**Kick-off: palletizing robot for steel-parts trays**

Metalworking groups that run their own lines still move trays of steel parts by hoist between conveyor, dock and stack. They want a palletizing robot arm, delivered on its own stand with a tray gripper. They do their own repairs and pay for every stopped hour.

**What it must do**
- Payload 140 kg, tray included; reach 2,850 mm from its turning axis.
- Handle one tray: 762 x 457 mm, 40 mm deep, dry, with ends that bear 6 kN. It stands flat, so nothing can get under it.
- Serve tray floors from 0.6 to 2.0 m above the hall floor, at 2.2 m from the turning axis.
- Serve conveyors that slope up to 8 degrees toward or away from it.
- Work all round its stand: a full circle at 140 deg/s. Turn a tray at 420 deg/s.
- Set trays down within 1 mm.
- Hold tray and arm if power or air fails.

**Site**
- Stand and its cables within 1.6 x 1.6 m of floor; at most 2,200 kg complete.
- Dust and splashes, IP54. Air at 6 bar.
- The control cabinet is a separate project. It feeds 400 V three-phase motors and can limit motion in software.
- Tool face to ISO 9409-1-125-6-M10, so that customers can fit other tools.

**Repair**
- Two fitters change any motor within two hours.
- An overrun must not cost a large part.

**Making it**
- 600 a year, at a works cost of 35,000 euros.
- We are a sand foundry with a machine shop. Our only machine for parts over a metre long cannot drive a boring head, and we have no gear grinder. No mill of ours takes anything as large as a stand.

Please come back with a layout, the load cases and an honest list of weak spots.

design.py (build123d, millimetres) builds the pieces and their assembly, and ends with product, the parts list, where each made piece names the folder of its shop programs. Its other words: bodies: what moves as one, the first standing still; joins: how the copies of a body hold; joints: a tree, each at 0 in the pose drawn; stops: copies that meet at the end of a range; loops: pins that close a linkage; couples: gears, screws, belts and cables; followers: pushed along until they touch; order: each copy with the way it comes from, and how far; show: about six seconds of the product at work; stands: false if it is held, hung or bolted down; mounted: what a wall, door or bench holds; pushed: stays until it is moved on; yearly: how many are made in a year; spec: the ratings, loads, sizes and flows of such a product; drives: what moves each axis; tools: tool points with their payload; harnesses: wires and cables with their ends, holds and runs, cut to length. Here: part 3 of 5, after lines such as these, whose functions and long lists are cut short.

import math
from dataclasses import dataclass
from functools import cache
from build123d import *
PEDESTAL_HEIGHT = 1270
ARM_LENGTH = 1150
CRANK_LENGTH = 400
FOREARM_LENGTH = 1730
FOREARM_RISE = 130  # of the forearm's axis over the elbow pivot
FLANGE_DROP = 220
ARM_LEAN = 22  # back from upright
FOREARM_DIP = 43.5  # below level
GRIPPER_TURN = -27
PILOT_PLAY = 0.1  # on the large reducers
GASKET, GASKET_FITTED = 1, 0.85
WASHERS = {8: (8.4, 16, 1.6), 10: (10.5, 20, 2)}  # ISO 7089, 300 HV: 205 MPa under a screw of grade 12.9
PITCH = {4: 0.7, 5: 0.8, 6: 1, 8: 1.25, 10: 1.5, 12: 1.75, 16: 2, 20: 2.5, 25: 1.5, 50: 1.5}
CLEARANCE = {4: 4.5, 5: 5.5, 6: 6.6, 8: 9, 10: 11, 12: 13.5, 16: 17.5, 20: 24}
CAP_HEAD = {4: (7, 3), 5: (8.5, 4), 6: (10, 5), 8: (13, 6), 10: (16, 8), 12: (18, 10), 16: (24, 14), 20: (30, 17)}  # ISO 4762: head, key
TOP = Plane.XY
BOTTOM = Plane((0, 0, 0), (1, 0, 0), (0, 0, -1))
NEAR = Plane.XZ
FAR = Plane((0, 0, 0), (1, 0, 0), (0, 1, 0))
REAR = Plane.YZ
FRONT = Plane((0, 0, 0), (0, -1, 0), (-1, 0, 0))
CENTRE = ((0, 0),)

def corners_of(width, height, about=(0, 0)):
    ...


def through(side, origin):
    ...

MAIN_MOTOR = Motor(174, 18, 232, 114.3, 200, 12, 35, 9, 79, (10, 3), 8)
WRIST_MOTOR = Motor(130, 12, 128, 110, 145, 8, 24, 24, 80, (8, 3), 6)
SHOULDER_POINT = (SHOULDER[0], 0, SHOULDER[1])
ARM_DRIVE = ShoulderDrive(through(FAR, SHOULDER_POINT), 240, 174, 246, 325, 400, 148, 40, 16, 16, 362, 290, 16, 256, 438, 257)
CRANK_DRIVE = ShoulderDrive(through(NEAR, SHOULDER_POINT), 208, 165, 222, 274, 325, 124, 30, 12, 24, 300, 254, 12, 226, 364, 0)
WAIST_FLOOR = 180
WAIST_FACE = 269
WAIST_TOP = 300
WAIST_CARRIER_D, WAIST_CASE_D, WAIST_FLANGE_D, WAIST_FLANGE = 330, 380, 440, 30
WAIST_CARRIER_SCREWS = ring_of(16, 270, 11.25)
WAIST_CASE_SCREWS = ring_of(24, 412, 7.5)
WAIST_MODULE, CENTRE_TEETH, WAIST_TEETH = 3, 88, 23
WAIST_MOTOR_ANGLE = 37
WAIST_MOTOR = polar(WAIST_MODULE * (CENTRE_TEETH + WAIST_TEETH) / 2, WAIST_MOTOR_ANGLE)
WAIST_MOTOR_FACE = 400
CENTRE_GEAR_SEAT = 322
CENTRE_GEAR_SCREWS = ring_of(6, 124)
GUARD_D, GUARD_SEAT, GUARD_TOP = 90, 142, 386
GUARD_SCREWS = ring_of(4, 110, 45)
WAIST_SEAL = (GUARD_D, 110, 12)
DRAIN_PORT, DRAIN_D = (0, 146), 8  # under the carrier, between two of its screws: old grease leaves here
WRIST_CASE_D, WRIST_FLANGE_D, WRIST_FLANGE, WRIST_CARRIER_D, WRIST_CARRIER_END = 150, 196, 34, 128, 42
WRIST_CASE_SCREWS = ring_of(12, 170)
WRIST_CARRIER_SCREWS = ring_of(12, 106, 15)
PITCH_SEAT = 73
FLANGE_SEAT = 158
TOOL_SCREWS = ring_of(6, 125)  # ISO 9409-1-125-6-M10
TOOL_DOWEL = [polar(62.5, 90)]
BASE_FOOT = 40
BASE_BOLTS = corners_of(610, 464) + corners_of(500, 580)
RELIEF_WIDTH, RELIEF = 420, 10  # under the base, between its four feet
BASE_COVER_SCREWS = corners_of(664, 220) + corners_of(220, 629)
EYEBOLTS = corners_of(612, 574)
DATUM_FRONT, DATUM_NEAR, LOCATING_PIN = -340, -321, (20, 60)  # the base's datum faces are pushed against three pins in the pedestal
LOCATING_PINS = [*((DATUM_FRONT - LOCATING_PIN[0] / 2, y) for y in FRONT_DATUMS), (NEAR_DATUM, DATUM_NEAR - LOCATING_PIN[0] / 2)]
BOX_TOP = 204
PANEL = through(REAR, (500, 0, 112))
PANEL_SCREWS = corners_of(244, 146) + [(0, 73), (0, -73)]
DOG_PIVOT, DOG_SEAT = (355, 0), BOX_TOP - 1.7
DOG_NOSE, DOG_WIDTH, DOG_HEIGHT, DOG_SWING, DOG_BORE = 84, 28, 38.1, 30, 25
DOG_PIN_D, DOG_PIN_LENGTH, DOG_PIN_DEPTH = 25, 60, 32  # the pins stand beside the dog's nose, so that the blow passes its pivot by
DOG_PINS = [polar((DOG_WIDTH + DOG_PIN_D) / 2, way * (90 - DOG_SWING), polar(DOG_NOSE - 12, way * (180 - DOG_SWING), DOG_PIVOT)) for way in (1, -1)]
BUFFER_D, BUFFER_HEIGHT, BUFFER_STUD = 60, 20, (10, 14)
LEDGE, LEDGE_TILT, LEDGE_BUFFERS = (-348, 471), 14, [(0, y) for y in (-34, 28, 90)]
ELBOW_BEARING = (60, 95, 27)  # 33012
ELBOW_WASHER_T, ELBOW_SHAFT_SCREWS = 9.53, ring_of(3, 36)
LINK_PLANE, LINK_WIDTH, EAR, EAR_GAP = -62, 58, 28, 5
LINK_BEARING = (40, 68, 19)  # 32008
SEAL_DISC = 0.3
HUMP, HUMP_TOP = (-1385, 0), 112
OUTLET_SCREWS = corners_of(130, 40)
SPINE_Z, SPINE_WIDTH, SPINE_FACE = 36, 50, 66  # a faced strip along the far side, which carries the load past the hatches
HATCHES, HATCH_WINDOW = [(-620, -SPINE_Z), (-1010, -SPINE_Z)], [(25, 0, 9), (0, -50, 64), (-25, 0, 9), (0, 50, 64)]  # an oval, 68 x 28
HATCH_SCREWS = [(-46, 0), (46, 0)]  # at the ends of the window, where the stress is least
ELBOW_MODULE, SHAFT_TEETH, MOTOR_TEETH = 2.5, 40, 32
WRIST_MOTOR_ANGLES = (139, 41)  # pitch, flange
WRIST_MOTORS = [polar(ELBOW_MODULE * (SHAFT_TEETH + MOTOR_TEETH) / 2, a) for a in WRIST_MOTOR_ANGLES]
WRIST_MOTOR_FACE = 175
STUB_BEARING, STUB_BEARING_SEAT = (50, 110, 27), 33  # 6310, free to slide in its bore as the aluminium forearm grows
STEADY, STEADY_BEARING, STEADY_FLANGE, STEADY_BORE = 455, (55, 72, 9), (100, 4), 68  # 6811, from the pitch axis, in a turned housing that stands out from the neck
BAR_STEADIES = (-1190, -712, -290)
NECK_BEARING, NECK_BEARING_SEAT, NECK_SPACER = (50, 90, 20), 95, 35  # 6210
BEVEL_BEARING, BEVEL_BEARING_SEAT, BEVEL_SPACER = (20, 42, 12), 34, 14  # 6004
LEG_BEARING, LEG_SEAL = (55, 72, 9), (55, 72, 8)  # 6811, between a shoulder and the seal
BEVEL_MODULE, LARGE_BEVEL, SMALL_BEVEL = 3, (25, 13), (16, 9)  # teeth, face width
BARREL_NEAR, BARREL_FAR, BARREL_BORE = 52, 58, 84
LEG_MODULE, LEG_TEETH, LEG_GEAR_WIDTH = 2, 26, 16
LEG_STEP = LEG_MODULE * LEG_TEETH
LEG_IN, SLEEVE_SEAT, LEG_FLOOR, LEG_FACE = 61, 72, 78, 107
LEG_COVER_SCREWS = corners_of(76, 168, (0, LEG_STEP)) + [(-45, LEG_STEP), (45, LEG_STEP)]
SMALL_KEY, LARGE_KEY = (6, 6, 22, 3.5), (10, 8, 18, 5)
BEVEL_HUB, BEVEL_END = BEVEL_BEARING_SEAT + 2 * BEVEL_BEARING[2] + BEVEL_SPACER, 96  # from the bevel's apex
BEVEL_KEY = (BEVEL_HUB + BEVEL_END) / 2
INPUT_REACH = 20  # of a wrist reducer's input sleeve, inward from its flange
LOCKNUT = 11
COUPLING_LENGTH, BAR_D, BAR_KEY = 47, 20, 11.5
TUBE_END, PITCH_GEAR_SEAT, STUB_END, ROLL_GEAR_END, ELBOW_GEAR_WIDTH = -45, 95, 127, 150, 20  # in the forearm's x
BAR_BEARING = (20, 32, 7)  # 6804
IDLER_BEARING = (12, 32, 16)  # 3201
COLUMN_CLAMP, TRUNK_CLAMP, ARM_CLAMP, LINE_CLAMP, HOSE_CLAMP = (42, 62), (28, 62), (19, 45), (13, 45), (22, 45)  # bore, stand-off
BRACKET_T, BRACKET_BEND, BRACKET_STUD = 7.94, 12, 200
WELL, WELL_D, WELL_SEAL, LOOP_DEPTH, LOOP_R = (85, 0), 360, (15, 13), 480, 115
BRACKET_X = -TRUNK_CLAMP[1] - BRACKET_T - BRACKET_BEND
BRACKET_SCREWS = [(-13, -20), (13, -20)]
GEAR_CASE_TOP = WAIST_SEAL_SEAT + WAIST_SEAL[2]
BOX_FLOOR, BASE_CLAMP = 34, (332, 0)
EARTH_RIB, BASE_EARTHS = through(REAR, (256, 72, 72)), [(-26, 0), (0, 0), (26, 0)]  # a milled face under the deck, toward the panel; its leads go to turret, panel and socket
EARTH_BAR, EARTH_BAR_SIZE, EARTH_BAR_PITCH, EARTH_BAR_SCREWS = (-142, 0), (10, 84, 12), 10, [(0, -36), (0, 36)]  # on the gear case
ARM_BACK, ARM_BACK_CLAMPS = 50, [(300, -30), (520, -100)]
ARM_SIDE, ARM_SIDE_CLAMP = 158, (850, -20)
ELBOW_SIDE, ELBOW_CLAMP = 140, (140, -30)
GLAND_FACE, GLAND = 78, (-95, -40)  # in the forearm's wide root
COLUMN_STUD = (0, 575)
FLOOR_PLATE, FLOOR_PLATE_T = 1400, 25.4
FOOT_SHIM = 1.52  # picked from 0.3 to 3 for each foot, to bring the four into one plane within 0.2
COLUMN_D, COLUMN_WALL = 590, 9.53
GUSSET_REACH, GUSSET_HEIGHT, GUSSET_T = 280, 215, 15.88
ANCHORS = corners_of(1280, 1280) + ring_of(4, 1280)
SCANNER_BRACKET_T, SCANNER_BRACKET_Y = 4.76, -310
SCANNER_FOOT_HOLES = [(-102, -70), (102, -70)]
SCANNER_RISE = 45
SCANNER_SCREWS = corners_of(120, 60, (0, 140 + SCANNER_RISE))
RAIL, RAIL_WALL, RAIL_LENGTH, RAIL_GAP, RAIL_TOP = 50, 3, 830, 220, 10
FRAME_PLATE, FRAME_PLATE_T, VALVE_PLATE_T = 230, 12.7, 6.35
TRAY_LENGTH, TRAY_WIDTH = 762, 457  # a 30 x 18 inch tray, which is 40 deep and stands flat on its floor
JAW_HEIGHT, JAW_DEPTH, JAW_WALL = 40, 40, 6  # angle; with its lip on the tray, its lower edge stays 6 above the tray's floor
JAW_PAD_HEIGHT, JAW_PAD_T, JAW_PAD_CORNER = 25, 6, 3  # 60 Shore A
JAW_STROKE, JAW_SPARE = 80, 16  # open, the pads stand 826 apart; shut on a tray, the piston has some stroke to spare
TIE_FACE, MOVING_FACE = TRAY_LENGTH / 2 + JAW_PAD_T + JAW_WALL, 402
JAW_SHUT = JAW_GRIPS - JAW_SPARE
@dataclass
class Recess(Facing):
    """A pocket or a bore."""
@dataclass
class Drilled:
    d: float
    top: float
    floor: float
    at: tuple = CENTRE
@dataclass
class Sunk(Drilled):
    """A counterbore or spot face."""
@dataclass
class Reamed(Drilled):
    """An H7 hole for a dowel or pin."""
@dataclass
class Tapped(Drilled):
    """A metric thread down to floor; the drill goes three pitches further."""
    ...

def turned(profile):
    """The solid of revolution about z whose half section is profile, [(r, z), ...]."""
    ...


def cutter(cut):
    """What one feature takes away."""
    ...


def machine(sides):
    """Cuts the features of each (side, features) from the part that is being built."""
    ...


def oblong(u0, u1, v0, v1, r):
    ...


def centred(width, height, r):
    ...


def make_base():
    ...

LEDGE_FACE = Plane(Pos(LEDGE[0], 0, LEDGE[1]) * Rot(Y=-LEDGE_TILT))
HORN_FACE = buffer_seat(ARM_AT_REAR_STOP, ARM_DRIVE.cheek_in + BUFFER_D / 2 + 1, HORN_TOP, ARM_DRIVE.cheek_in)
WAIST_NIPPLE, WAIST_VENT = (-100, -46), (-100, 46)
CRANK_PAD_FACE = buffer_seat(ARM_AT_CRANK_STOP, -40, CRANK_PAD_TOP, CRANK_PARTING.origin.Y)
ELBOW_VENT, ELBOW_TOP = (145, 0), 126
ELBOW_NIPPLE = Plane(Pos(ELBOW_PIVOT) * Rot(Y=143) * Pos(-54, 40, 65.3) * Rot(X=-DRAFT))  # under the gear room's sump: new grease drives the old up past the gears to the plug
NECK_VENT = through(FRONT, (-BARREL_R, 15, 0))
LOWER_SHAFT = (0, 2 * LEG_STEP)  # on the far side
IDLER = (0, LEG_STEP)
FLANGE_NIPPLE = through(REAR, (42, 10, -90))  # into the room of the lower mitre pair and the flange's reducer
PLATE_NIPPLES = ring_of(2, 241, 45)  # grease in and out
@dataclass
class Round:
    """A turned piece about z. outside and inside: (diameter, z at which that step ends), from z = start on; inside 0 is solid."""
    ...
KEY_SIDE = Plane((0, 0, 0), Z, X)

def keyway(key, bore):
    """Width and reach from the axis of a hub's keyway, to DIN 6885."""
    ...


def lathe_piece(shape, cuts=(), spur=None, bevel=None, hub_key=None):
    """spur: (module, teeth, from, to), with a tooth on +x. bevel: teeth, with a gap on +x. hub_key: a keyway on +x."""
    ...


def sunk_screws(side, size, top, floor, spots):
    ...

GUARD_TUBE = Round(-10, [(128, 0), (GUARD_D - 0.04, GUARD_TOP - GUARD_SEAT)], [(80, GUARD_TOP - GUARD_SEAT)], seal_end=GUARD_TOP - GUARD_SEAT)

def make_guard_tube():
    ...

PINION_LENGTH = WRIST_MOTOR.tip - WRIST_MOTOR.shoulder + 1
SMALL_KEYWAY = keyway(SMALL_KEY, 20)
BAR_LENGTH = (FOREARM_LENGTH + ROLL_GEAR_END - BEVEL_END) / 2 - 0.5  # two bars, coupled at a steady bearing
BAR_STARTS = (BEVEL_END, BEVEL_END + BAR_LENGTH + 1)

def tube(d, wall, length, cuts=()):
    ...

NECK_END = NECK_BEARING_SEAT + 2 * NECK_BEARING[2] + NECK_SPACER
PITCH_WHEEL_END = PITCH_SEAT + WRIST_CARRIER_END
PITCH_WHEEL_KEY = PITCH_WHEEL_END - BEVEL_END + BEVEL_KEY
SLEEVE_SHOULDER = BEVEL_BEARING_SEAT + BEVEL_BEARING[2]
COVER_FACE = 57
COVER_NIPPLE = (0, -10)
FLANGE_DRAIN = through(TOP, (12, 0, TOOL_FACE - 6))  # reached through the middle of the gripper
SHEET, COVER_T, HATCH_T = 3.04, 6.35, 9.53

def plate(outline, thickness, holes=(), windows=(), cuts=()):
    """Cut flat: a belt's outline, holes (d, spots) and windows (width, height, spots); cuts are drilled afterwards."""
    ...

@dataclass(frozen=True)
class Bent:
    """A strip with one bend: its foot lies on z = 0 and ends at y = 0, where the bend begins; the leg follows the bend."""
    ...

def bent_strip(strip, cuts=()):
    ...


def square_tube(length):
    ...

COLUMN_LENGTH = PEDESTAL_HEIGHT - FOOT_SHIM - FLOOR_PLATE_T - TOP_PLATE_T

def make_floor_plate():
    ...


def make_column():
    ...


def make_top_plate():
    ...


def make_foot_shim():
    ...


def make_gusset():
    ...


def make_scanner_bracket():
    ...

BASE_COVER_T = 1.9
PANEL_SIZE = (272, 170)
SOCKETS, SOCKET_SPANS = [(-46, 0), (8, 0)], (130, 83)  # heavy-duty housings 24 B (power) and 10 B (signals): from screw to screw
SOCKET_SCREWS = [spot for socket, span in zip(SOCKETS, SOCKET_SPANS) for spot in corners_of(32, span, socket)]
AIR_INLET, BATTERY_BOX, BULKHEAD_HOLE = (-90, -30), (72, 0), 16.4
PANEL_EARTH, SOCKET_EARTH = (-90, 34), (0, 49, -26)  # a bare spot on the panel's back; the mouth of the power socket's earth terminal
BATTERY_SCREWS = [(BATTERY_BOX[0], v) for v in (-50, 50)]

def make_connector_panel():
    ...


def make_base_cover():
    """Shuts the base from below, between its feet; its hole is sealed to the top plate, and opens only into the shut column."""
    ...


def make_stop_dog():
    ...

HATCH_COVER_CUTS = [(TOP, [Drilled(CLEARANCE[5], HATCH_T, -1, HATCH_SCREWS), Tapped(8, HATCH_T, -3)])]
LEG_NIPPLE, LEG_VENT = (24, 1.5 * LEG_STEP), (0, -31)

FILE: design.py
LEG_COVER_CUTS = [(TOP, [Tapped(6, COVER_T, -2, [LEG_NIPPLE, LEG_VENT])])]
AIR_OUTLET, SIGNAL_OUTLET = (12, 0), (-32, 0)
CLAMP_BRACKET = Bent(50, 44, BRACKET_STUD, BRACKET_T, BRACKET_BEND)
BRACKET_FACE = through(FAR, (0, BRACKET_BEND + BRACKET_T, BRACKET_STUD))
CLAMP_BRACKET_CUTS = [(TOP, [Drilled(CLEARANCE[6], BRACKET_T, -1, BRACKET_SCREWS)]), (BRACKET_FACE, [Tapped(8, 0, -BRACKET_T - 3)])]


@dataclass(frozen=True)
class Opening:
    """Under a cover: its rim and its window, each (width, height, corner radius) about middle, and its screws."""

    rim: tuple
    window: tuple
    screw: int
    screws: list
    middle: tuple = (0, 0)

    def corners(self, size):
        return [(u + self.middle[0], v + self.middle[1], r) for u, v, r in centred(*size)]

    def cover(self, thickness, holes=(), cuts=()):
        return plate(self.corners(self.rim), thickness, [(CLEARANCE[self.screw], self.screws), *holes], cuts=cuts)

    def gasket(self):
        return self.cover(GASKET, cuts=[(TOP, [Recess(self.window, GASKET, 0, [self.middle])])])


PANEL_OPENING = Opening((*PANEL_SIZE, 8), (216, 118, 8), 6, PANEL_SCREWS)
HATCH_OPENING = Opening((112, SPINE_WIDTH - 2, 14), (68, 28, 12), 5, HATCH_SCREWS)
OUTLET_OPENING = Opening((148, 58, 6), (108, 40, 6), 5, OUTLET_SCREWS)
LEG_OPENING = Opening((103, 208, 23), (78, 2 * LEG_STEP + 78, 38), 5, LEG_COVER_SCREWS, IDLER)


def make_hatch_cover():
    return plate(HATCH_OPENING.corners(HATCH_OPENING.rim), HATCH_T, cuts=HATCH_COVER_CUTS)


def make_leg_cover():
    return LEG_OPENING.cover(COVER_T, cuts=LEG_COVER_CUTS)


def make_outlet_plate():
    return OUTLET_OPENING.cover(SHEET, [(BULKHEAD_HOLE, [AIR_OUTLET, SIGNAL_OUTLET])])


def make_panel_gasket():
    return PANEL_OPENING.gasket()


def make_hatch_gasket():
    return HATCH_OPENING.gasket()


def make_outlet_gasket():
    return OUTLET_OPENING.gasket()


def make_leg_gasket():
    return LEG_OPENING.gasket()


def make_shaft_washer():
    return tube(32, (32 - CLEARANCE[6]) / 2, SHEET)


def make_pinion_washer():
    return tube(46, (46 - CLEARANCE[8]) / 2, SHEET)


def make_elbow_washer():
    with BuildPart() as part:
        with BuildSketch():
            Circle(34)
            with Locations(*ELBOW_SHAFT_SCREWS):
                Circle(CLEARANCE[8] / 2, mode=Mode.SUBTRACT)
        extrude(amount=ELBOW_WASHER_T)
    return part.part


def make_clamp_bracket():
    return bent_strip(CLAMP_BRACKET, CLAMP_BRACKET_CUTS)


# ---- gripper: z = 0 is the tool flange's face.
# Two angle jaws come down past a tray's ends and clamp them between rubber pads. Their lips lie over the tray and their cheeks beside it; nothing reaches under it.
# One is fixed; the other hangs on two profile rails, which carry the load, and a cylinder draws it in
FRAME_PLATE_END = through(FRONT, (-FRAME_PLATE / 2, 0, FRAME_PLATE_T / 2))
FRAME_PLATE_CUTS = [(TOP, [Reamed(10, FRAME_PLATE_T, -2, [(u, -v) for u, v in TOOL_DOWEL])]), (FRAME_PLATE_END, [Tapped(8, 0, -13)])]
DECK_X, DECK_LENGTH, DECK_WIDTH = -275, 200, RAIL_GAP + 2 * RAIL
CYLINDER_SIZE, CYLINDER_BORE, ROD_D, PISTON_T = (140, 98, 98), 80, 25, 20  # it pulls 2,700 N; the payload at full reach and waist speed asks 2,400
CYLINDER_SCREWS = corners_of(100, 78)
CYLINDER_AXIS = RAIL_TOP + FRAME_PLATE_T + CYLINDER_SIZE[2] / 2
GUIDE_YS, GUIDE_HEIGHT, GUIDE_PITCH, BLOCK_X, BLOCK_HOLES = (-75, 75), 36, 60, -260, (50, 35)  # profile rail 25 with a long block, ISO 12090-1
GUIDE_HOLES = [GUIDE_PITCH * (k - 1.5) for k in range(4)]
GUIDE_SCREWS = [(x, y) for y in GUIDE_YS for x in GUIDE_HOLES]
BLOCK_SCREWS = [spot for y in GUIDE_YS for spot in corners_of(*BLOCK_HOLES, (BLOCK_X, y))]
GUIDE_WIDTH, BLOCK_WIDTH, GUIDE_SEAT, BLOCK_SEAT = 23, 48, 2.5, 3
POST_WIDTH, POST_T = 140, 19.05  # the carriage plate is as thick
CARRIAGE_TOP = RAIL_TOP + GUIDE_SEAT - GUIDE_HEIGHT + BLOCK_SEAT
JAW_GUSSET_YS, JAW_GUSSET_T = (-35, 35), 9.53  # they take the grip's 620 N m from the post to the blocks, and keep its welds under 45 MPa
JAW_GUSSET = [(10, 0, 0), (170, 0, 0), (170, 12, 0), (14, 82, 0), (0, 82, 0), (0, 10, 0)]


def guide_seats(length, width, spare, top, depth, x):
    """Milled after welding. The near seat's inner edge is the datum; the far one leaves its guide 2 to align itself."""
    return Recess((length, width + 2 * spare, 11), top, top - depth, [(x, GUIDE_YS[0] - spare), (x, GUIDE_YS[1] + spare - 2)])


UNDER_DECK = Plane((0, 0, 0), (-1, 0, 0), BOTTOM.z_dir)
CYLINDER_DECK_CUTS = [(UNDER_DECK, [
    guide_seats(DECK_LENGTH + 30, GUIDE_WIDTH, 3, 0, GUIDE_SEAT, 0),
    Drilled(CLEARANCE[8], 0, -FRAME_PLATE_T - 1, CYLINDER_SCREWS),
    Drilled(CLEARANCE[6], 0, -FRAME_PLATE_T - 1, GUIDE_SCREWS),
])]
CARRIAGE_PLATE_CUTS = [(TOP, [guide_seats(150, BLOCK_WIDTH, 8, POST_T, BLOCK_SEAT, BLOCK_X), Drilled(CLEARANCE[6], POST_T, -1, BLOCK_SCREWS)])]
ROD_JOINT, ROD_JOINT_FLANGE, ROD_JOINT_SCREWS = 26, (60, 18), corners_of(42, 42)  # its length; its flange's side and thickness
POST_SCREWS = [(u, CYLINDER_AXIS + v) for u, v in ROD_JOINT_SCREWS]
MOVING_POST_CUTS = [(TOP, [Drilled(CLEARANCE[8], POST_T, -1, POST_SCREWS)])]
JAW_BOTTOM, JAW_LENGTH = -170, TRAY_WIDTH + 8
JAW_PAD_LENGTH, JAW_PAD_DROP = JAW_LENGTH - 20, 2 * JAW_WALL + JAW_PAD_HEIGHT / 2  # clear of the cheeks' welds, and of the angle's root under the lip
JAW_CHEEK = Bent(JAW_HEIGHT, 30, 30, 6.35, 6.35, 25)  # as high as the jaw, and flared toward the other one: it centres the tray as they close
VALVE_BOX, VALVE_BOX_SIZE = (170, -16), (150, 200, 95)  # on the end of the near rail
VALVE_BOX_SCREWS = corners_of(110, 150)
VALVE_PORTS = {"supply": (-22, -52), "valve": (16, -52), "opens": (16, 68), "shuts": (-22, 68)}  # in its back


def make_frame_plate():
    return plate(centred(FRAME_PLATE, RAIL_GAP, 3), FRAME_PLATE_T, [(CLEARANCE[10], TOOL_SCREWS), (60, CENTRE)], cuts=FRAME_PLATE_CUTS)


def make_frame_rail():
    return square_tube(RAIL_LENGTH)


def make_frame_tie():
    return square_tube(RAIL_GAP)


def cylinder_deck_blank(cuts=()):
    return plate(centred(DECK_LENGTH, DECK_WIDTH, 5), FRAME_PLATE_T, cuts=cuts)


def make_cylinder_deck():
    return cylinder_deck_blank(CYLINDER_DECK_CUTS)


def make_valve_plate():
    return plate(centred(140, 180, 8), VALVE_PLATE_T, [(CLEARANCE[6], VALVE_BOX_SCREWS), (24, VALVE_PORTS.values())])


def carriage_plate_blank(cuts=()):
    half = [(BLOCK_X + 35, 100, 5), (BLOCK_X - 35, 100, 5), (2 - MOVING_FACE, POST_WIDTH / 2 - 2, 2)]
    return plate([*half, *((u, -v, r) for u, v, r in half[::-1])], POST_T, cuts=cuts)


def make_carriage_plate():
    return carriage_plate_blank(CARRIAGE_PLATE_CUTS)


def make_jaw_gusset():
    return plate(JAW_GUSSET, JAW_GUSSET_T)


def post(top, cuts=()):
    return plate(oblong(-POST_WIDTH / 2, POST_WIDTH / 2, JAW_BOTTOM + 10, top, 6), POST_T, cuts=cuts)


def make_fixed_post():
    return post(RAIL_TOP - 4)


def make_moving_post():
    return post(CYLINDER_AXIS + 36, MOVING_POST_CUTS)


def make_jaw():
    with BuildPart() as part:
        with BuildSketch():
            Rectangle(JAW_DEPTH, JAW_HEIGHT, align=Align.MIN)
            with Locations((JAW_WALL, JAW_WALL)):
                Rectangle(JAW_DEPTH, JAW_HEIGHT, align=Align.MIN, mode=Mode.SUBTRACT)
        extrude(amount=JAW_LENGTH / 2, both=True)
    return part.part


def make_jaw_pad():
    return plate(centred(JAW_PAD_LENGTH, JAW_PAD_HEIGHT, JAW_PAD_CORNER), JAW_PAD_T)


def make_jaw_cheek():
    return bent_strip(JAW_CHEEK)


# ================================================================ bought parts
def ring(bore, d, low, high):
    return turned([(bore / 2, low), (d / 2, low), (d / 2, high), (bore / 2, high)])


def stack(start, *steps, bore=0):
    """Round steps (diameter, z at which it ends), from z = start on."""
    lows = [start, *(z for _, z in steps)]
    return turned([(bore / 2, start), *((d / 2, z) for (d, high), low in zip(steps, lows) for z in (low, high)), (bore / 2, lows[-1])])


def hexagon(across, low, high):
    with BuildPart() as part:
        with BuildSketch(TOP.offset(low)):
            RegularPolygon(across / 2, 6, major_radius=False)
        extrude(amount=high - low)
    return part.part


def made_of(solids, less=(), cuts=()):
    with BuildPart() as part:
        add(solids)
        if less:
            add(less, mode=Mode.SUBTRACT)
        machine(cuts)
    return part.part


def block(width, height, low, high, r=3, at=(0, 0)):
    return Pos(*at) * cutter(Recess((width, height, r), high, low))


def thread(d, start, end, male=True, pitch=None):
    return [{"male": male, "d": d, "pitch": pitch or PITCH[d], "from": (0, 0, start), "to": (0, 0, end)}]


def cap_screw(d, length):
    head, key = CAP_HEAD[d]
    profile = [(0, -length), (d / 2 - 0.6, -length), (d / 2, 0.6 - length), (d / 2, 0), (head / 2, 0), (head / 2, 0.9 * d), (0.45 * head, d), (0, d)]
    return made_of([turned(profile)], [hexagon(key, 0.45 * d, d)])


def make_set_screw():
    return made_of([turned([(0, -6), (2.4, -6), (3, -5.4), (3, 0), (0, 0)])], [hexagon(3, -2.3, 0)])


def washer(d):
    bore, outside, thickness = WASHERS[d]
    return ring(bore, outside, 0, thickness)


def make_eyebolt():
    return made_of([turned([(0, -30), (10, -30), (10, 0), (20, 0), (20, 4), (11, 13), (0, 13)]), Pos(Z=37) * Rot(X=90) * Torus(28, 8)])


def dowel(d, length):
    return turned([(0, 0), (0.4 * d, 0), (d / 2, 0.1 * d), (d / 2, length - 0.1 * d), (0.4 * d, length), (0, length)])


def parallel_key(key):
    """Lies on the floor of its seat, z = 0."""
    return cutter(Recess((key[2], key[0], 0.3 if key is SMALL_KEY else key[0] / 2), key[1], 0))


def bearing(size, taper=0):
    """Inner ring with its rolling elements, and outer ring with its seals. taper: of a taper roller bearing, whose cone is thick at z = 0."""
    bore, outside, width = size
    parting, land = (bore + 0.32 * (outside - bore)) / 2, (outside - 0.25 * (outside - bore)) / 2
    row = lambda play: [] if taper else [(r + play, width / 2 + k * (width / 4 + play)) for r, k in ((parting, -1), (land, -1), (land, 1), (parting, 1))]
    inner = turned([(bore / 2, 0), (parting + taper, 0), *row(0), (parting - taper, width), (bore / 2, width)])
    seals = [(land, width - 0.3), (parting - taper + 0.05, width - 0.3), *row(0.03)[::-1], (parting + taper + 0.05, 0.3), (land, 0.3)]
    return inner, turned([(land, 0), (outside / 2, 0), (outside / 2, width), (land, width), *seals])


def lip_seal(bore, d, width):
    """Its open side, z = 0, faces the grease."""
    wall = min(2, (d - bore) / 8)
    lip = [(bore / 2 + 0.8, width), (bore / 2 - 0.2, 1.5), (bore / 2 + 1.25 * wall, 1), (bore / 2 + 1.5 * wall, width - wall)]
    return turned([*lip, (d / 2 - wall, width - wall), (d / 2 - wall, 0), (d / 2 + 0.1, 0), (d / 2 + 0.1, width)])


def cushion_ring(size, seat):
    """Carries a bar's steady bearing in the drawn tube, with a lip on each side."""
    _, d, width = size
    return made_of([ring(d - 2, 1.01 * seat, -1.5, width + 1.5)], [ring(0, d - 0.2, 0, width)])


CORD = 3


def o_ring(seat_d):
    return Torus(seat_d / 2 - 2.5 + CORD / 2, CORD / 2)


def o_ring_groove(seat_d, z):
    return ring(seat_d - 5, seat_d + 1, z - 2, z + 2)


MOTOR_RING, CARRIER_RING, PORT_RING, DRAIN_RING, SQUEEZED = (116, 3), (88, 2), (6, 1.5), (12, 2), 0.8  # O-rings on flat faces: bore and cord; their height when fitted


def face_rings(faces, size):
    """Each in its groove under a face."""
    bore, cord = size
    return copies([place * Pos(Z=-SQUEEZED * cord / 2) for place in faces], Torus((bore + cord) / 2, cord / 2))


def face_groove(size, face=0):
    bore, cord = size
    return ring(bore - 0.35 * cord, bore + 2.35 * cord, face - SQUEEZED * cord, face)


def make_seal_disc():
    """Clamped beside a link bearing's cone; its rim runs on the cup's face."""
    bore, rim, t = LINK_BEARING[0] / 2, LINK_BEARING[1] / 2 - 1, SEAL_DISC
    return turned([(bore, 0), (26, 0), (27, -t), (rim - t, -t), (rim - t, -0.15), (rim, -0.15), (rim, -2 * t), (26.9, -2 * t), (25.9, -t), (bore, -t)])


def octagon(motor, across_corners, low, high):
    with BuildPart() as part:
        with BuildSketch(TOP.offset(low)):
            Rectangle(motor.square, motor.square)
            Rectangle(across_corners, across_corners, rotation=45, mode=Mode.INTERSECT)
        extrude(amount=high - low)
    return part.part


def power_socket(motor):
    return Vector(0, -motor.square / 2 - 16, 27 - motor.length)


def encoder_socket(motor):
    return Vector(0, -56, -motor.length - 36)


def motor_frame(motor):
    """Frame, stator and brake; the flange's face is z = 0 and the shaft points along z."""
    waist = motor.circle - CAP_HEAD[motor.screw][0] - 4
    socket = through(NEAR, power_socket(motor)).location
    return made_of(
        [octagon(motor, motor.circle + 2 * motor.screw, -motor.flange, 0), octagon(motor, waist, -motor.length, -motor.flange), ring(0, motor.pilot - 0.03, 0, 5), socket * block(42, 42, -17, -10), socket * ring(0, 26, -10, 0)],
        [stack(-motor.length, (motor.shaft + 6.06, 20 - motor.length), (motor.square / 2 + 1, -24), (motor.shaft + 6.06, 5)), face_groove(MOTOR_RING)],
        [(BOTTOM, [Sunk(CLEARANCE[motor.screw], motor.flange, 0, motor.screws())])],
    )


def motor_cap(motor):
    """The red end cover over the absolute encoder."""
    back = -motor.length - 22
    with BuildPart() as part:
        add(octagon(motor, motor.circle - CAP_HEAD[motor.screw][0] - 4, back, -motor.length))
        chamfer(part.faces().sort_by(Axis.Z)[0].edges(), 6)
        add(turned([(0, back - 28), (38, back - 28), (43, back - 23), (44, back), (0, back)]))
        add([block(34, 26, back - 25, back, at=(0, -43)), block(56, 30, back - 31, back - 27)])
        add(ring(0, 70, back - 18, -motor.length), mode=Mode.SUBTRACT)
    return part.part


def rotor_cuts(motor):
    return [(TOP, [Tapped(motor.end_screw, motor.tip, motor.tip - 19)])]


def motor_rotor(motor):
    journal, (width, proud) = motor.shaft + 6, motor.key
    shaft = stack(-motor.length - 30, (56, -motor.length - 27), (14, -motor.length), (journal, 20.05 - motor.length), (motor.square / 2, -24.05), (journal, motor.shoulder), (motor.shaft, motor.tip))
    key = KEY_SIDE.location * block(motor.tip - motor.shoulder - 10, width, motor.shaft / 2 - 3, motor.shaft / 2 + proud, width / 2, ((motor.tip + motor.shoulder) / 2, 0))
    return made_of([shaft, key], cuts=rotor_cuts(motor))


def carrier_body(d, low, high, play=0):
    """Two flanges in the main bearings, with the cycloid discs between them; with play, its room in the case."""
    third = (high - low) / 3
    return stack(low, (d + 2 * play, low + third + play), (0.9 * d + 2 * play, high - third - play), (d + 2 * play, high))


def shoulder_carrier_cuts(drive):
    end = drive.cheek_out
    return [(TOP, [Tapped(drive.carrier_screw, end, end - 31, drive.carrier_screws), Sunk(4, end, end - 45, PLATE_NIPPLES)])]

def shoulder_reducer(drive):
    """Case, carrier and input gear."""
    nose, end, face = drive.seat - drive.nose, drive.cheek_out, drive.cheek_out + drive.plate
    case = made_of(
        [stack(nose - 2, (drive.case_d - PILOT_PLAY, drive.seat), (drive.flange_d, drive.seat + drive.flange), (drive.case_d, end - drive.spigot - 2))],
        [carrier_body(drive.carrier_d, nose, end, 0.04), o_ring_groove(drive.case_d, drive.seat - 8)],
        [(TOP, [Sunk(CLEARANCE[drive.case_screw], drive.seat + drive.flange, drive.seat, drive.case_screws)])],
    )
    grooves = [face_groove(MOTOR_RING, end), *(Pos(*spot) * face_groove(PORT_RING, end) for spot in PLATE_NIPPLES)]
    carrier = made_of([carrier_body(drive.carrier_d - PILOT_PLAY, nose, end)], [stack(nose, (drive.case_d, nose + 1), (42, face - 90), (60, end)), *grooves], shoulder_carrier_cuts(drive))
    width, reach = keyway(MAIN_MOTOR.key, MAIN_MOTOR.shaft)
    socket = [ring(0, MAIN_MOTOR.shaft, face - 81, face), block(reach, width, face - 81, face, 0.1, (reach / 2, 0))]
    return case, carrier, made_of([stack(nose + 1, (41.9, face - 89.95), (56, face - MAIN_MOTOR.shoulder))], socket)


CARRIER_DRAIN = through(BOTTOM, (*DRAIN_PORT, WAIST_FLOOR))
WAIST_CARRIER_CUTS = [(BOTTOM, [Tapped(16, -WAIST_FLOOR, -WAIST_FLOOR - 31, WAIST_CARRIER_SCREWS)]), (CARRIER_DRAIN, [Sunk(DRAIN_D, 0, -50)])]
WAIST_INPUT_CUTS = [(TOP, [Tapped(8, CENTRE_GEAR_SEAT, CENTRE_GEAR_SEAT - 18, CENTRE_GEAR_SCREWS)])]


def waist_reducer():
    case = made_of(
        [stack(WAIST_FLOOR + 9, (WAIST_CASE_D, WAIST_FACE - WAIST_FLANGE), (WAIST_FLANGE_D, WAIST_FACE), (WAIST_CASE_D - PILOT_PLAY, WAIST_TOP))],
        [carrier_body(WAIST_CARRIER_D, WAIST_FLOOR, WAIST_TOP, 0.04), o_ring_groove(WAIST_CASE_D, WAIST_FACE + 8)],
        [(TOP, [Sunk(CLEARANCE[12], WAIST_FACE, WAIST_FACE - WAIST_FLANGE, WAIST_CASE_SCREWS)])],
    )
    carrier = made_of([carrier_body(WAIST_CARRIER_D - PILOT_PLAY, WAIST_FLOOR, WAIST_TOP)], [stack(WAIST_FLOOR, (WAIST_SEAL[1], WAIST_FLOOR + WAIST_SEAL[2]), (100, 249.95), (138.1, 261.95), (160.1, 280.05), (138.1, WAIST_TOP)), CARRIER_DRAIN.location * face_groove(DRAIN_RING)], WAIST_CARRIER_CUTS)
    return case, carrier, made_of([stack(250, (138, 262), (160, 280), (138, CENTRE_GEAR_SEAT), (103.97, CENTRE_GEAR_SEAT + 12), bore=94)], cuts=WAIST_INPUT_CUTS)


PITCH_CARRIER_CUTS = [sunk_screws(TOP, 8, WRIST_CARRIER_END, BARREL_NEAR - PITCH_SEAT, WRIST_CARRIER_SCREWS)]
FLANGE_CARRIER_CUTS = [(TOP, [Tapped(8, WRIST_CARRIER_END, WRIST_CARRIER_END - 16, WRIST_CARRIER_SCREWS)])]


def wrist_reducer(inner_end, cuts, sealed, spigot=()):
    """The carrier reaches from inner_end to the outside, with an O-ring in the face sealed; the input sleeve takes a keyed shaft of 20."""
    body = lambda play: stack(inner_end, (WRIST_CARRIER_D + 2 * play, 6 + play), (120 + 2 * play, 24 - play), (WRIST_CARRIER_D - 0.04 + 2 * play, WRIST_CARRIER_END))
    case = made_of(
        [stack(-10, (WRIST_CASE_D - 0.04, 0), (WRIST_FLANGE_D, WRIST_FLANGE), (WRIST_CASE_D - 0.04, WRIST_FLANGE + 6))],
        [body(0.04), o_ring_groove(WRIST_CASE_D, -5), o_ring_groove(WRIST_CASE_D, WRIST_FLANGE + 2.5)],
        [(TOP, [Sunk(CLEARANCE[8], WRIST_FLANGE, 0, WRIST_CASE_SCREWS)])],
    )
    carrier = made_of([body(0), *spigot], [stack(-40, (35, 4.95), (46.1, 25.05), (35, WRIST_CARRIER_END)), sealed * face_groove(CARRIER_RING)], cuts)
    sleeve = lathe_piece(Round(-INPUT_REACH, [(34, 5), (46, 25), (34, WRIST_CARRIER_END)], [(20, WRIST_CARRIER_END)]), hub_key=SMALL_KEYWAY)
    return case, carrier, sleeve


def cable_clamp(size):
    """A hinged, rubber-lined ring about x, on a post with an M8 stud."""
    bore, height = size
    eye = through(REAR, (0, 0, height)).location
    return made_of([ring(0, 8, -9, 2), hexagon(13, 1, height - bore / 2 - 2), eye * ring(0, bore + 9, -10, 10)], [eye * ring(0, bore, -11, 11)])


def make_locknut():
    return made_of([stack(0, (61, 2), (70, LOCKNUT), bore=50)], [Rot(Z=a) * block(6, 6, 0, LOCKNUT, 0.5, (35.5, 0)) for a in (0, 90, 180, 270)])


def panel_socket(span):
    holes = [(TOP, [Sunk(CLEARANCE[4], 4, 0, corners_of(32, span))])]
    return made_of([block(43, span + 10, 0, 4), block(43, span - 11, 4, 28), block(33, span - 22, -18, 0)], cuts=holes)


def make_power_socket():
    """With the terminal of its frame's earth contact."""
    return made_of([panel_socket(SOCKET_SPANS[0]), block(14, 10, SOCKET_EARTH[2], -18, 1, SOCKET_EARTH[:2])])


def make_earth_bar():
    """Six screw terminals in a row, whose mouths look up."""
    width, length, height = EARTH_BAR_SIZE
    heads = [through(FRONT, (0, EARTH_BAR_PITCH * (k - 2.5), height / 2)).location * ring(0, 7, 0, width / 2 + 3) for k in range(6)]
    return made_of([block(width, length, 0, height, 1), *heads], cuts=[(TOP, [Sunk(CLEARANCE[5], height, 0, EARTH_BAR_SCREWS)])])


def hood(span):
    return made_of([block(43, span - 10, 28, 88, 6), hexagon(34, 88, 100), ring(0, 30, 100, 112)])


def make_battery_box():
    holes = [(TOP, [Sunk(CLEARANCE[4], 3, 0, [(0, v) for _, v in BATTERY_SCREWS])])]
    return made_of([block(30, 114, 0, 3), block(66, 84, 0, 62, 8), block(70, 88, 62, 72, 9), ring(0, 20, -6, 0)], cuts=holes)


def bulkhead(d, across):
    """Through a sheet that lies on z = 0."""
    return made_of([ring(0, d, -14, 20), hexagon(across, SHEET, SHEET + 6)])


def bulkhead_nut(d, across):
    return made_of([hexagon(across, -5, 0)], [ring(0, d, -5, 0)])


SCANNER_CUTS = [(FAR, [Tapped(6, 0, -13, [(u, -v) for u, v in SCANNER_SCREWS])])]
SCANNER_HEAD = Pos(0, -92, SCANNER_RISE)
SCANNER_DISPLAY = SCANNER_HEAD * Pos(0, -52, 246) * Rot(X=30)
VALVE_BOX_CUTS = [(BOTTOM, [Tapped(6, 0, -12, VALVE_BOX_SCREWS)])]
CYLINDER_CUTS = [(BOTTOM, [Tapped(8, 0, -15, CYLINDER_SCREWS)])]
CYLINDER_NOSE = MOVING_FACE - ROD_JOINT + DECK_X
PISTON_CUTS = [(FRONT, [Tapped(12, CYLINDER_NOSE, CYLINDER_NOSE - 21, [(0, CYLINDER_SIZE[2] / 2)])])]
ROD_JOINT_CUTS = [(BOTTOM, [Tapped(8, 0, -ROD_JOINT_FLANGE[1], ROD_JOINT_SCREWS)])]
GUIDE_RAIL_CUTS = [(BOTTOM, [Tapped(6, 0, -14, [(x, 0) for x in GUIDE_HOLES])])]
GUIDE_BLOCK_CUTS = [(TOP, [Tapped(6, GUIDE_HEIGHT, GUIDE_HEIGHT - 10, corners_of(*BLOCK_HOLES))])]


def make_valve_box():
    width, height, depth = VALVE_BOX_SIZE
    return made_of([block(width, height, 0, depth - 16, 10), block(width + 4, height + 4, depth - 16, depth, 12)], cuts=VALVE_BOX_CUTS)


def scanner_head():
    return SCANNER_HEAD * turned([(0, 62), (74, 62), (74, 84), (60, 84), (70, 160), (75, 160), (75, 236), (62, 258), (0, 258)])


def make_scanner():
    return made_of([scanner_head(), SCANNER_HEAD * block(146, 40, 90, 240, 8, (0, 42))], [SCANNER_DISPLAY * block(160, 100, 0, 40), block(160, 60, 0, 320)])


def make_scanner_mount():
    return made_of([SCANNER_HEAD * block(180, 30, 85, 195, 8, (0, 77))], cuts=SCANNER_CUTS)


def make_scanner_window():
    return made_of([SCANNER_HEAD * turned([(60, 84), (63, 84), (73, 160), (70, 160)])], [SCANNER_HEAD * block(160, 70, 80, 170, 1, (0, 57))])


def piston(play):
    """With its rod; with play, their room in the body."""
    end = (JAW_STROKE + PISTON_T) / 2
    front, back = (-end, end) if play else (end + JAW_SHUT - PISTON_T, end + JAW_SHUT)
    return through(REAR, (0, 0, CYLINDER_SIZE[2] / 2)).location * stack(-CYLINDER_NOSE, (ROD_D + play, front), (CYLINDER_BORE + play, back))


def make_jaw_cylinder():
    return made_of([block(*CYLINDER_SIZE[:2], 0, CYLINDER_SIZE[2])], [piston(0.08)], CYLINDER_CUTS)


def make_jaw_piston():
    return made_of([piston(0)], cuts=PISTON_CUTS)


def rod_joint():
    """Flange and stud, from the post's face. The stud's head floats 1.5 each way in the flange, so that the rod only pulls and pushes."""
    side, thickness = ROD_JOINT_FLANGE
    flange = made_of([block(side, side, 0, thickness)], [stack(3.95, (35, 12), (19, thickness))], ROD_JOINT_CUTS)
    return flange, made_of([stack(4, (32, 12), (16, ROD_JOINT - 6), (12, ROD_JOINT + 16)), hexagon(19, ROD_JOINT - 6, ROD_JOINT)])


def guide_profile(play):
    side = GUIDE_WIDTH / 2 + play
    half = [(side, 0), (side, 7), (side - 3.5, 10.5), (side - 3.5, 13), (side, 16.5), (side, 22 + play)]
    with BuildPart() as part:
        with BuildSketch(REAR):
            Polygon(*half, *((-u, v) for u, v in half[::-1]), align=None)
        extrude(amount=DECK_LENGTH / 2, both=True)
    return part.part


def make_guide_rail():
    return made_of([guide_profile(0)], cuts=GUIDE_RAIL_CUTS)


def make_guide_block():
    return made_of([block(105, BLOCK_WIDTH, 5.5, GUIDE_HEIGHT, 2)], [guide_profile(0.04)], GUIDE_BLOCK_CUTS)


# ================================================================ places
def face(frame, side, height=0, spot=(0, 0)):
    return frame * side.offset(height).location * Pos(*spot)


def at(frame, *point):
    return (frame * Pos(*point)).position


def way(frame, direction):
    return at(frame, *direction) - frame.position


def meshing(turn, teeth, other_teeth, toward):
    """How far a spur gear is turned to mesh with one that is turned by turn and sees it in the direction toward."""
    return toward + 180 + (180 + (toward - turn) * teeth) / other_teeth


FLIP = Rot(X=180)
WORLD = Location()
BASE = Pos(Z=PEDESTAL_HEIGHT)
ARM = BASE * Pos(SHOULDER_POINT) * Rot(Y=ARM_LEAN - 90)
CRANK = BASE * Pos(SHOULDER_POINT) * Rot(Y=-FOREARM_DIP)
LINK = Pos(at(CRANK, CRANK_LENGTH, LINK_PLANE)) * Rot(Y=ARM_LEAN - 90)
FORK_EYE = ARM * Pos(X=ARM_LENGTH)
ELBOW = Pos(FORK_EYE.position) * Rot(Y=-FOREARM_DIP)
FOREARM = ELBOW * Pos(Z=FOREARM_RISE)
NECK = FOREARM * Pos(X=-FOREARM_LENGTH)
WRIST = Pos(NECK.position)
GRIPPER = WRIST * Pos(Z=-FLANGE_DROP) * Rot(Z=GRIPPER_TURN)

DRIVES = (ARM_DRIVE, CRANK_DRIVE)
ARM_AXIS, CRANK_AXIS = [face(BASE, drive.side) for drive in DRIVES]
MOTOR_PLATES = [face(BASE, drive.side, drive.cheek_out) for drive in DRIVES]
ARM_ROTOR, CRANK_ROTOR = [plate_at * Pos(Z=drive.plate) * FLIP for plate_at, drive in zip(MOTOR_PLATES, DRIVES)]
WAIST_SEAT = face(BASE, TOP, WAIST_MOTOR_FACE, WAIST_MOTOR)
WAIST_ROTOR = WAIST_SEAT * Rot(Z=meshing(0, CENTRE_TEETH, WAIST_TEETH, WAIST_MOTOR_ANGLE)) * FLIP
MAIN_MOTORS_AT = [WAIST_SEAT * Rot(Z=225) * FLIP, ARM_ROTOR, CRANK_ROTOR * Rot(Z=180)]
ELBOW_SIDES = [face(FORK_EYE, side) for side in (NEAR, FAR)]
PINS = [face(frame * Pos(CRANK_LENGTH, LINK_PLANE), side) for frame, side in ((CRANK, NEAR), (ELBOW, FAR))]
LINK_BEARINGS = [face(LINK, side, LINK_WIDTH / 2, (x, 0)) * FLIP for x in (0, ARM_LENGTH) for side in (NEAR, FAR)]
CONE_SLEEVES = [face(LINK, side, 0, (x, 0)) for x, side in ((0, NEAR), (ARM_LENGTH, FAR))]
BUFFERS = [*(face(BASE, LEDGE_FACE, 0, spot) for spot in LEDGE_BUFFERS), face(BASE, HORN_FACE), face(CRANK, CRANK_PAD_FACE)]

SHAFT_TURN = 45 - FOREARM_DIP + 180 / SMALL_BEVEL[0]  # puts the bevel gears in mesh
SHAFT_FRONT = face(NECK, REAR) * Rot(Z=SHAFT_TURN)
SHAFT_REAR = face(FOREARM, REAR) * Rot(Z=SHAFT_TURN)
WRIST_MOTORS_AT = [face(FOREARM, REAR, WRIST_MOTOR_FACE, spot) * FLIP for spot in WRIST_MOTORS]
WRIST_ROTORS = [motor * Rot(Z=-meshing(SHAFT_TURN, SHAFT_TEETH, MOTOR_TEETH, angle)) for motor, angle in zip(WRIST_MOTORS_AT, WRIST_MOTOR_ANGLES)]
PINION_ENDS = [rotor * Pos(Z=WRIST_MOTOR.shoulder + PINION_LENGTH) for rotor in WRIST_ROTORS]
BARS = [SHAFT_FRONT * Pos(Z=start) for start in BAR_STARTS]
COUPLINGS = [bar * Pos(Z=-BEVEL_END) for bar in BARS]
PITCH_INPUT = face(NECK, NEAR) * Rot(Z=-SHAFT_TURN)
SLEEVES = [face(WRIST, FAR, 0, spot) for spot in ((0, 0), LOWER_SHAFT)]
LEG_SHAFTS = [sleeve * Rot(Z=90) for sleeve in SLEEVES]
IDLER_AXIS = face(WRIST, FAR, 0, IDLER) * Rot(Z=meshing(90, LEG_TEETH, LEG_TEETH, 90))
FLANGE_INPUT = face(WRIST, BOTTOM, LOWER_SHAFT[1]) * Rot(Z=180 / SMALL_BEVEL[0])
FLANGE_CASE = face(WRIST, BOTTOM, FLANGE_SEAT)
FLANGE_OUTPUT = FLANGE_CASE * Rot(Z=-GRIPPER_TURN)
BEVELS = [SHAFT_FRONT, *LEG_SHAFTS, FLANGE_INPUT]
BEVEL_BEARINGS = [shaft * Pos(Z=z) for shaft in BEVELS[:3] for z in (BEVEL_BEARING_SEAT, SLEEVE_SHOULDER + BEVEL_SPACER)]
BAR_BEARINGS = [SHAFT_REAR * Pos(Z=STUB_END - BAR_BEARING[2]), *(SHAFT_REAR * Pos(Z=x) for x in BAR_STEADIES)]
STEADY_AT = SHAFT_FRONT * Pos(Z=STEADY)
NECK_BEARINGS = [SHAFT_FRONT * Pos(Z=z) for z in (NECK_BEARING_SEAT, NECK_END - NECK_BEARING[2])]
SHAFT_ENDS = [*PINION_ENDS, SHAFT_REAR * Pos(Z=ROLL_GEAR_END), PITCH_INPUT * Pos(Z=PITCH_WHEEL_END), *(shaft * Pos(Z=BEVEL_END) for shaft in BEVELS[1:])]
IDLER_END = IDLER_AXIS * Pos(Z=BEVEL_END + 1.6)
SMALL_KEYS = [*((shaft, BEVEL_KEY) for shaft in BEVELS), (PITCH_INPUT, PITCH_WHEEL_KEY), *((bar, z) for bar in BARS for z in (BAR_KEY, BAR_LENGTH - BAR_KEY))]

PANEL_BACK = face(BASE, PANEL, GASKET_FITTED)
PANEL_FACE = PANEL_BACK * Pos(Z=COVER_T)
EARTH_POINTS = [*(face(BASE, EARTH_RIB, 0, spot) for spot in BASE_EARTHS), PANEL_BACK * Pos(*PANEL_EARTH) * FLIP]
EARTH_WASHER, EARTH_LUG = 0.8, 1  # each lug lies on a serrated washer, which bites into bare metal
EARTH_BAR_AT = face(BASE, TOP, GEAR_CASE_TOP, EARTH_BAR)
HATCH_FACES = [face(FOREARM, FAR, SPINE_FACE + GASKET_FITTED, spot) for spot in HATCHES]
OUTLET = face(FOREARM, TOP, HUMP_TOP + GASKET_FITTED, HUMP)
LEG_COVER = face(WRIST, FAR, LEG_FACE + GASKET_FITTED)
UNDER_COVER = Pos(Z=-GASKET_FITTED)
AIR_UNIONS = [PANEL_FACE * Pos(*AIR_INLET, -SHEET), OUTLET * Pos(*AIR_OUTLET)]
GLAND_AT = face(FOREARM, FAR, GLAND_FACE, GLAND)
BRACKET = BASE * Pos(BRACKET_X, 0, GEAR_CASE_TOP) * Rot(Z=-90)
TRUNK_CLAMPS = [face(BASE, TOP, BOX_FLOOR, BASE_CLAMP), face(BRACKET, BRACKET_FACE) * Rot(Z=90)]
COLUMN_CLAMP_AT = face(Pos(Z=FLOOR_PLATE_T), REAR, COLUMN_D / 2, COLUMN_STUD) * Rot(Z=90)
ARM_CLAMPS = [*(face(ARM, BOTTOM, ARM_BACK, spot) for spot in ARM_BACK_CLAMPS), face(ARM, FAR, ARM_SIDE, ARM_SIDE_CLAMP), face(FOREARM, FAR, ELBOW_SIDE, ELBOW_CLAMP) * Rot(Z=-70)]
LINE_CLAMPS = [hatch * FLIP for hatch in HATCH_FACES]
# Each grease room has a nipple, and a plug that is taken out while it is filled.
# The waist's upper plug only lets air out: at a change the drain plug comes out instead, and the new grease drives the old down through the reducer.
NIPPLES, VENTS = zip(
    [face(BASE, TOP, GEAR_CASE_TOP, spot) for spot in (WAIST_NIPPLE, WAIST_VENT)],
    *([face(plate_at, TOP, ARM_DRIVE.plate, spot) for spot in PLATE_NIPPLES] for plate_at in MOTOR_PLATES),
    [face(FOREARM, ELBOW_NIPPLE), face(FOREARM, TOP, ELBOW_TOP, ELBOW_VENT)],
    [face(WRIST, NEAR, PITCH_SEAT + COVER_FACE, COVER_NIPPLE), face(NECK, NECK_VENT, -0.2)],
    [LEG_COVER * Pos(*spot, COVER_T) for spot in (LEG_NIPPLE, LEG_VENT)],
    [face(WRIST, FLANGE_NIPPLE), face(FLANGE_OUTPUT, FLANGE_DRAIN)],
)
SCANNER = Pos(0, SCANNER_BRACKET_Y, FLOOR_PLATE_T)
DECK = GRIPPER * Pos(DECK_X, 0, RAIL_TOP)
HOSE_CLAMP_AT = face(GRIPPER * Pos(Z=-FRAME_PLATE_T), FRAME_PLATE_END) * Rot(Z=90)
CYLINDER = DECK * Pos(Z=FRAME_PLATE_T)
GUIDES = [DECK * Pos(0, y, GUIDE_SEAT) * FLIP for y in GUIDE_YS]
CARRIAGE = GRIPPER * Pos(Z=CARRIAGE_TOP - POST_T)
ROD_JOINT_AT = face(GRIPPER, REAR, -MOVING_FACE, (0, CYLINDER_AXIS))
VALVES = face(GRIPPER, FRONT, RAIL_LENGTH / 2 + VALVE_PLATE_T, VALVE_BOX)
JAW_BACKS = [GRIPPER * Rot(Z=turn) * Pos(-x, 0, JAW_BOTTOM + JAW_HEIGHT) for turn, x in ((180, TIE_FACE), (0, MOVING_FACE))]
JAWS = [face(back, FAR) for back in JAW_BACKS]
JAW_PADS = [face(back, REAR, JAW_WALL, (0, -JAW_PAD_DROP)) for back in JAW_BACKS]
JAW_CHEEKS = [face(back, Plane((JAW_CHEEK.foot, 0, -JAW_HEIGHT / 2), (0, 0, k), (0, k, 0)), JAW_LENGTH / 2) for back in JAW_BACKS for k in (1, -1)]

# ISO 4762, grade 12.9 (the plated earth screws 8.8): thread and length.
SCREWS = {
    "Base bolt": (20, 80),
    "Waist carrier screw": (16, 65),
    "Waist case screw": (12, 50),
    "Centre gear screw": (8, 40),
    "Guard screw": (6, 20),
    "Base cover screw": (6, 12),
    "Stop screw": (12, 110),
    "Stop block screw": (16, 100),
    "Pinion screw": (8, 20),
    "Main motor screw": (12, 35),
    "Arm screw": (16, 55),
    "Crank screw": (12, 50),
    "Arm carrier screw": (16, 55),
    "Crank carrier screw": (12, 50),
    "Motor plate screw": (12, 35),
    "Cap screw": (6, 16),
    "Elbow shaft screw": (8, 30),
    "Link pin screw": (12, 30),
    "Root screw": (10, 40),
    "Neck screw": (8, 35),
    "Wrist motor screw": (8, 25),
    "Shaft screw": (6, 16),
    "Pitch carrier screw": (8, 70),
    "Pitch cover screw": (8, 65),
    "Flange case screw": (8, 45),
    "Flange carrier screw": (8, 25),
    "Sleeve screw": (5, 16),
    "Cover screw": (5, 16),
    "Hatch screw": (5, 20),
    "Panel screw": (6, 16),
    "Socket screw": (4, 10),
    "Earth screw": (8, 12),
    "Earth bar screw": (5, 20),
    "Bracket screw": (6, 16),
    "Tool screw": (10, 30),
    "Cylinder screw": (8, 25),
    "Rod screw": (8, 35),
    "Guide screw": (6, 20),
    "Block screw": (6, 25),
    "Scanner screw": (6, 16),
    "Scanner foot screw": (10, 25),
}


def copies(places, piece):
    return [place * piece for place in places]


def screws(name, frames, height, spots=CENTRE):
    screw = cap_screw(*SCREWS[name])
    return [frame * Pos(*spot, height) * screw for frame in frames for spot in spots]


if __name__ == "__main__":
    waist_case, waist_carrier, waist_input = waist_reducer()
    arm_case, arm_carrier, arm_input = shoulder_reducer(ARM_DRIVE)
    crank_case, crank_carrier, crank_input = shoulder_reducer(CRANK_DRIVE)
    pitch_end = BARREL_NEAR - PITCH_SEAT
    pitch_sealed, flange_sealed = Pos(Z=pitch_end) * FLIP, Pos(Z=WRIST_CARRIER_END)
    pitch_case, pitch_carrier, pitch_input = wrist_reducer(pitch_end, PITCH_CARRIER_CUTS, pitch_sealed, [ring(70, BARREL_BORE - 0.04, pitch_end - 4, pitch_end)])
    flange_case, flange_carrier, flange_input = wrist_reducer(-12, FLANGE_CARRIER_CUTS, flange_sealed)
    elbow_cone, elbow_cup = bearing(ELBOW_BEARING, 3)
    link_cone, link_cup = bearing(LINK_BEARING, 2)
    neck_inner, neck_outer = bearing(NECK_BEARING)
    stub_inner, stub_outer = bearing(STUB_BEARING)
    bevel_inner, bevel_outer = bearing(BEVEL_BEARING)
    bar_inner, bar_outer = bearing(BAR_BEARING)
    leg_inner, leg_outer = bearing(LEG_BEARING)
    steady_inner, steady_outer = bearing(STEADY_BEARING)
    idler_inner, idler_outer = bearing(IDLER_BEARING)
    joint_flange, joint_stud = rod_joint()
    anchor = made_of([ring(0, 24, 0, 62), ring(0, 56, FLOOR_PLATE_T, FLOOR_PLATE_T + 4), hexagon(36, FLOOR_PLATE_T + 4, FLOOR_PLATE_T + 25)])  # without its 210 in the floor

    buffer = stack(-BUFFER_STUD[1], (BUFFER_STUD[0], 0), (BUFFER_D, BUFFER_HEIGHT))
    dog_screw = made_of([stack(-27, (20, 0), (DOG_BORE - 0.05, 40), (36, 56))], [hexagon(12, 47, 56)])
    nipple = made_of([stack(-5, (6, 5), (4.5, 9), (6.5, 13)), hexagon(7, 0, 4)])
    gland = made_of([stack(-14, (25, 10), (27, 32)), hexagon(30, 0, 6), hexagon(30, 12, 26)], [ring(0, LINE_CLAMP[0], -14, 32)])

    assembly = Compound(children=[
        WORLD * make_floor_plate(),  # Floor plate-1
        Pos(Z=FLOOR_PLATE_T) * make_column(),  # Column-1
        Pos(Z=FLOOR_PLATE_T + COLUMN_LENGTH) * make_top_plate(),  # Top plate-1
        *copies([face(BASE, TOP, -LOCATING_PIN[1] / 2, spot) for spot in LOCATING_PINS], dowel(LOCATING_PIN[0] + 0.02, LOCATING_PIN[1])),  # Locating pin
        *copies([BASE * Rot(Z=turn) * side_up for turn in (0, 180) for side_up in (Pos(Z=-FOOT_SHIM), FLIP)], make_foot_shim()),  # Foot shim
        *copies([face(Rot(Z=45 + 90 * k), NEAR, -GUSSET_T / 2, (COLUMN_D / 2, FLOOR_PLATE_T)) for k in range(4)], make_gusset()),  # Gusset
        *copies([Pos(*spot) for spot in ANCHORS], anchor),  # Anchor
        SCANNER * make_scanner_bracket(),  # Scanner bracket-1
        SCANNER * make_scanner(),  # Scanner-1
        SCANNER * make_scanner_window(),  # Scanner window-1
        SCANNER * make_scanner_mount(),  # Scanner mount-1
        SCANNER * SCANNER_DISPLAY * made_of([block(56, 32, 0, 1.5, 6)]),  # Scanner display-1
        *copies([SCANNER * SCANNER_HEAD * Pos(x, 38, 258) for x in (-14, 14)], stack(0, (20, 4), (16, 14))),  # Scanner cap
        *screws("Scanner screw", [face(SCANNER, FAR) * Rot(Z=180)], SCANNER_BRACKET_T, SCANNER_SCREWS),  # Scanner screw
        *screws("Scanner foot screw", [SCANNER], SCANNER_BRACKET_T, SCANNER_FOOT_HOLES),  # Scanner foot screw

        BASE * make_base(),  # Base-1
        *copies([face(BASE, TOP, BASE_FOOT, spot) for spot in BASE_BOLTS], ring(21, 37, 0, 3)),  # Base washer
        *screws("Base bolt", [BASE], BASE_FOOT + 3, BASE_BOLTS),  # Base bolt
        *copies([face(BASE, TOP, BASE_FOOT, spot) * Rot(Z=45 + 90 * k) for k, spot in enumerate(EYEBOLTS)], make_eyebolt()),  # Eyebolt
        face(BASE, BOTTOM, -RELIEF) * make_base_cover(),  # Base cover-1
        *screws("Base cover screw", [face(BASE, BOTTOM, -RELIEF)], BASE_COVER_T, BASE_COVER_SCREWS),  # Base cover screw
        BASE * Pos(*WELL) * Pos(Z=RELIEF - BASE_COVER_T) * ring(WELL_D + 10, WELL_D + 10 + 2 * WELL_SEAL[0], -WELL_SEAL[1], 0),  # Well seal-1
        BASE * Pos(Z=GUARD_SEAT) * make_guard_tube(),  # Guard tube-1
        *screws("Guard screw", [face(BASE, BOTTOM, -GUARD_SEAT)], -GUARD_TUBE.start, GUARD_SCREWS),  # Guard screw
        PANEL_BACK * UNDER_COVER * make_panel_gasket(),  # Panel gasket-1
        PANEL_BACK * make_connector_panel(),  # Connector panel-1
        *screws("Panel screw", [PANEL_FACE], 0, PANEL_SCREWS),  # Panel screw
        PANEL_FACE * Pos(*SOCKETS[0]) * make_power_socket(),  # Power socket-1
        PANEL_FACE * Pos(*SOCKETS[0]) * hood(SOCKET_SPANS[0]),  # Power plug-1
        PANEL_FACE * Pos(*SOCKETS[1]) * panel_socket(SOCKET_SPANS[1]),  # Signal socket-1
        PANEL_FACE * Pos(*SOCKETS[1]) * hood(SOCKET_SPANS[1]),  # Signal plug-1
        PANEL_FACE * Pos(*BATTERY_BOX) * make_battery_box(),  # Battery box-1
        *screws("Socket screw", [PANEL_FACE], 4, SOCKET_SCREWS),  # Socket screw
        *screws("Socket screw", [PANEL_FACE], 3, BATTERY_SCREWS),  # Socket screw
        *screws("Earth screw", EARTH_POINTS, EARTH_WASHER + EARTH_LUG),  # Earth screw
        *copies(EARTH_POINTS, ring(8.4, 15, 0, EARTH_WASHER)),  # Earth lock washer
        EARTH_BAR_AT * make_earth_bar(),  # Earth bar-1
        *screws("Earth bar screw", [EARTH_BAR_AT], EARTH_BAR_SIZE[2], EARTH_BAR_SCREWS),  # Earth bar screw
        *copies(AIR_UNIONS, made_of([bulkhead(16, 19)], [ring(0, 6, -14, 20)])),  # Air union
        *copies([PANEL_BACK * Pos(*AIR_INLET), AIR_UNIONS[1], OUTLET * Pos(*SIGNAL_OUTLET)], bulkhead_nut(16, 19)),  # Bulkhead nut
        face(BASE, TOP, BOX_TOP, DOG_PIVOT) * make_stop_dog(),  # Stop dog-1
        face(BASE, TOP, DOG_SEAT, DOG_PIVOT) * dog_screw,  # Dog screw-1
        *copies([face(BASE, TOP, BOX_TOP - DOG_PIN_DEPTH, spot) for spot in DOG_PINS], dowel(DOG_PIN_D + 0.02, DOG_PIN_LENGTH)),  # Dog pin
        *copies(BUFFERS, buffer),  # Buffer

        BASE * waist_carrier,  # Waist reducer carrier-1
        BASE * waist_case,  # Waist reducer case-1
        BASE * waist_input,  # Waist reducer input-1
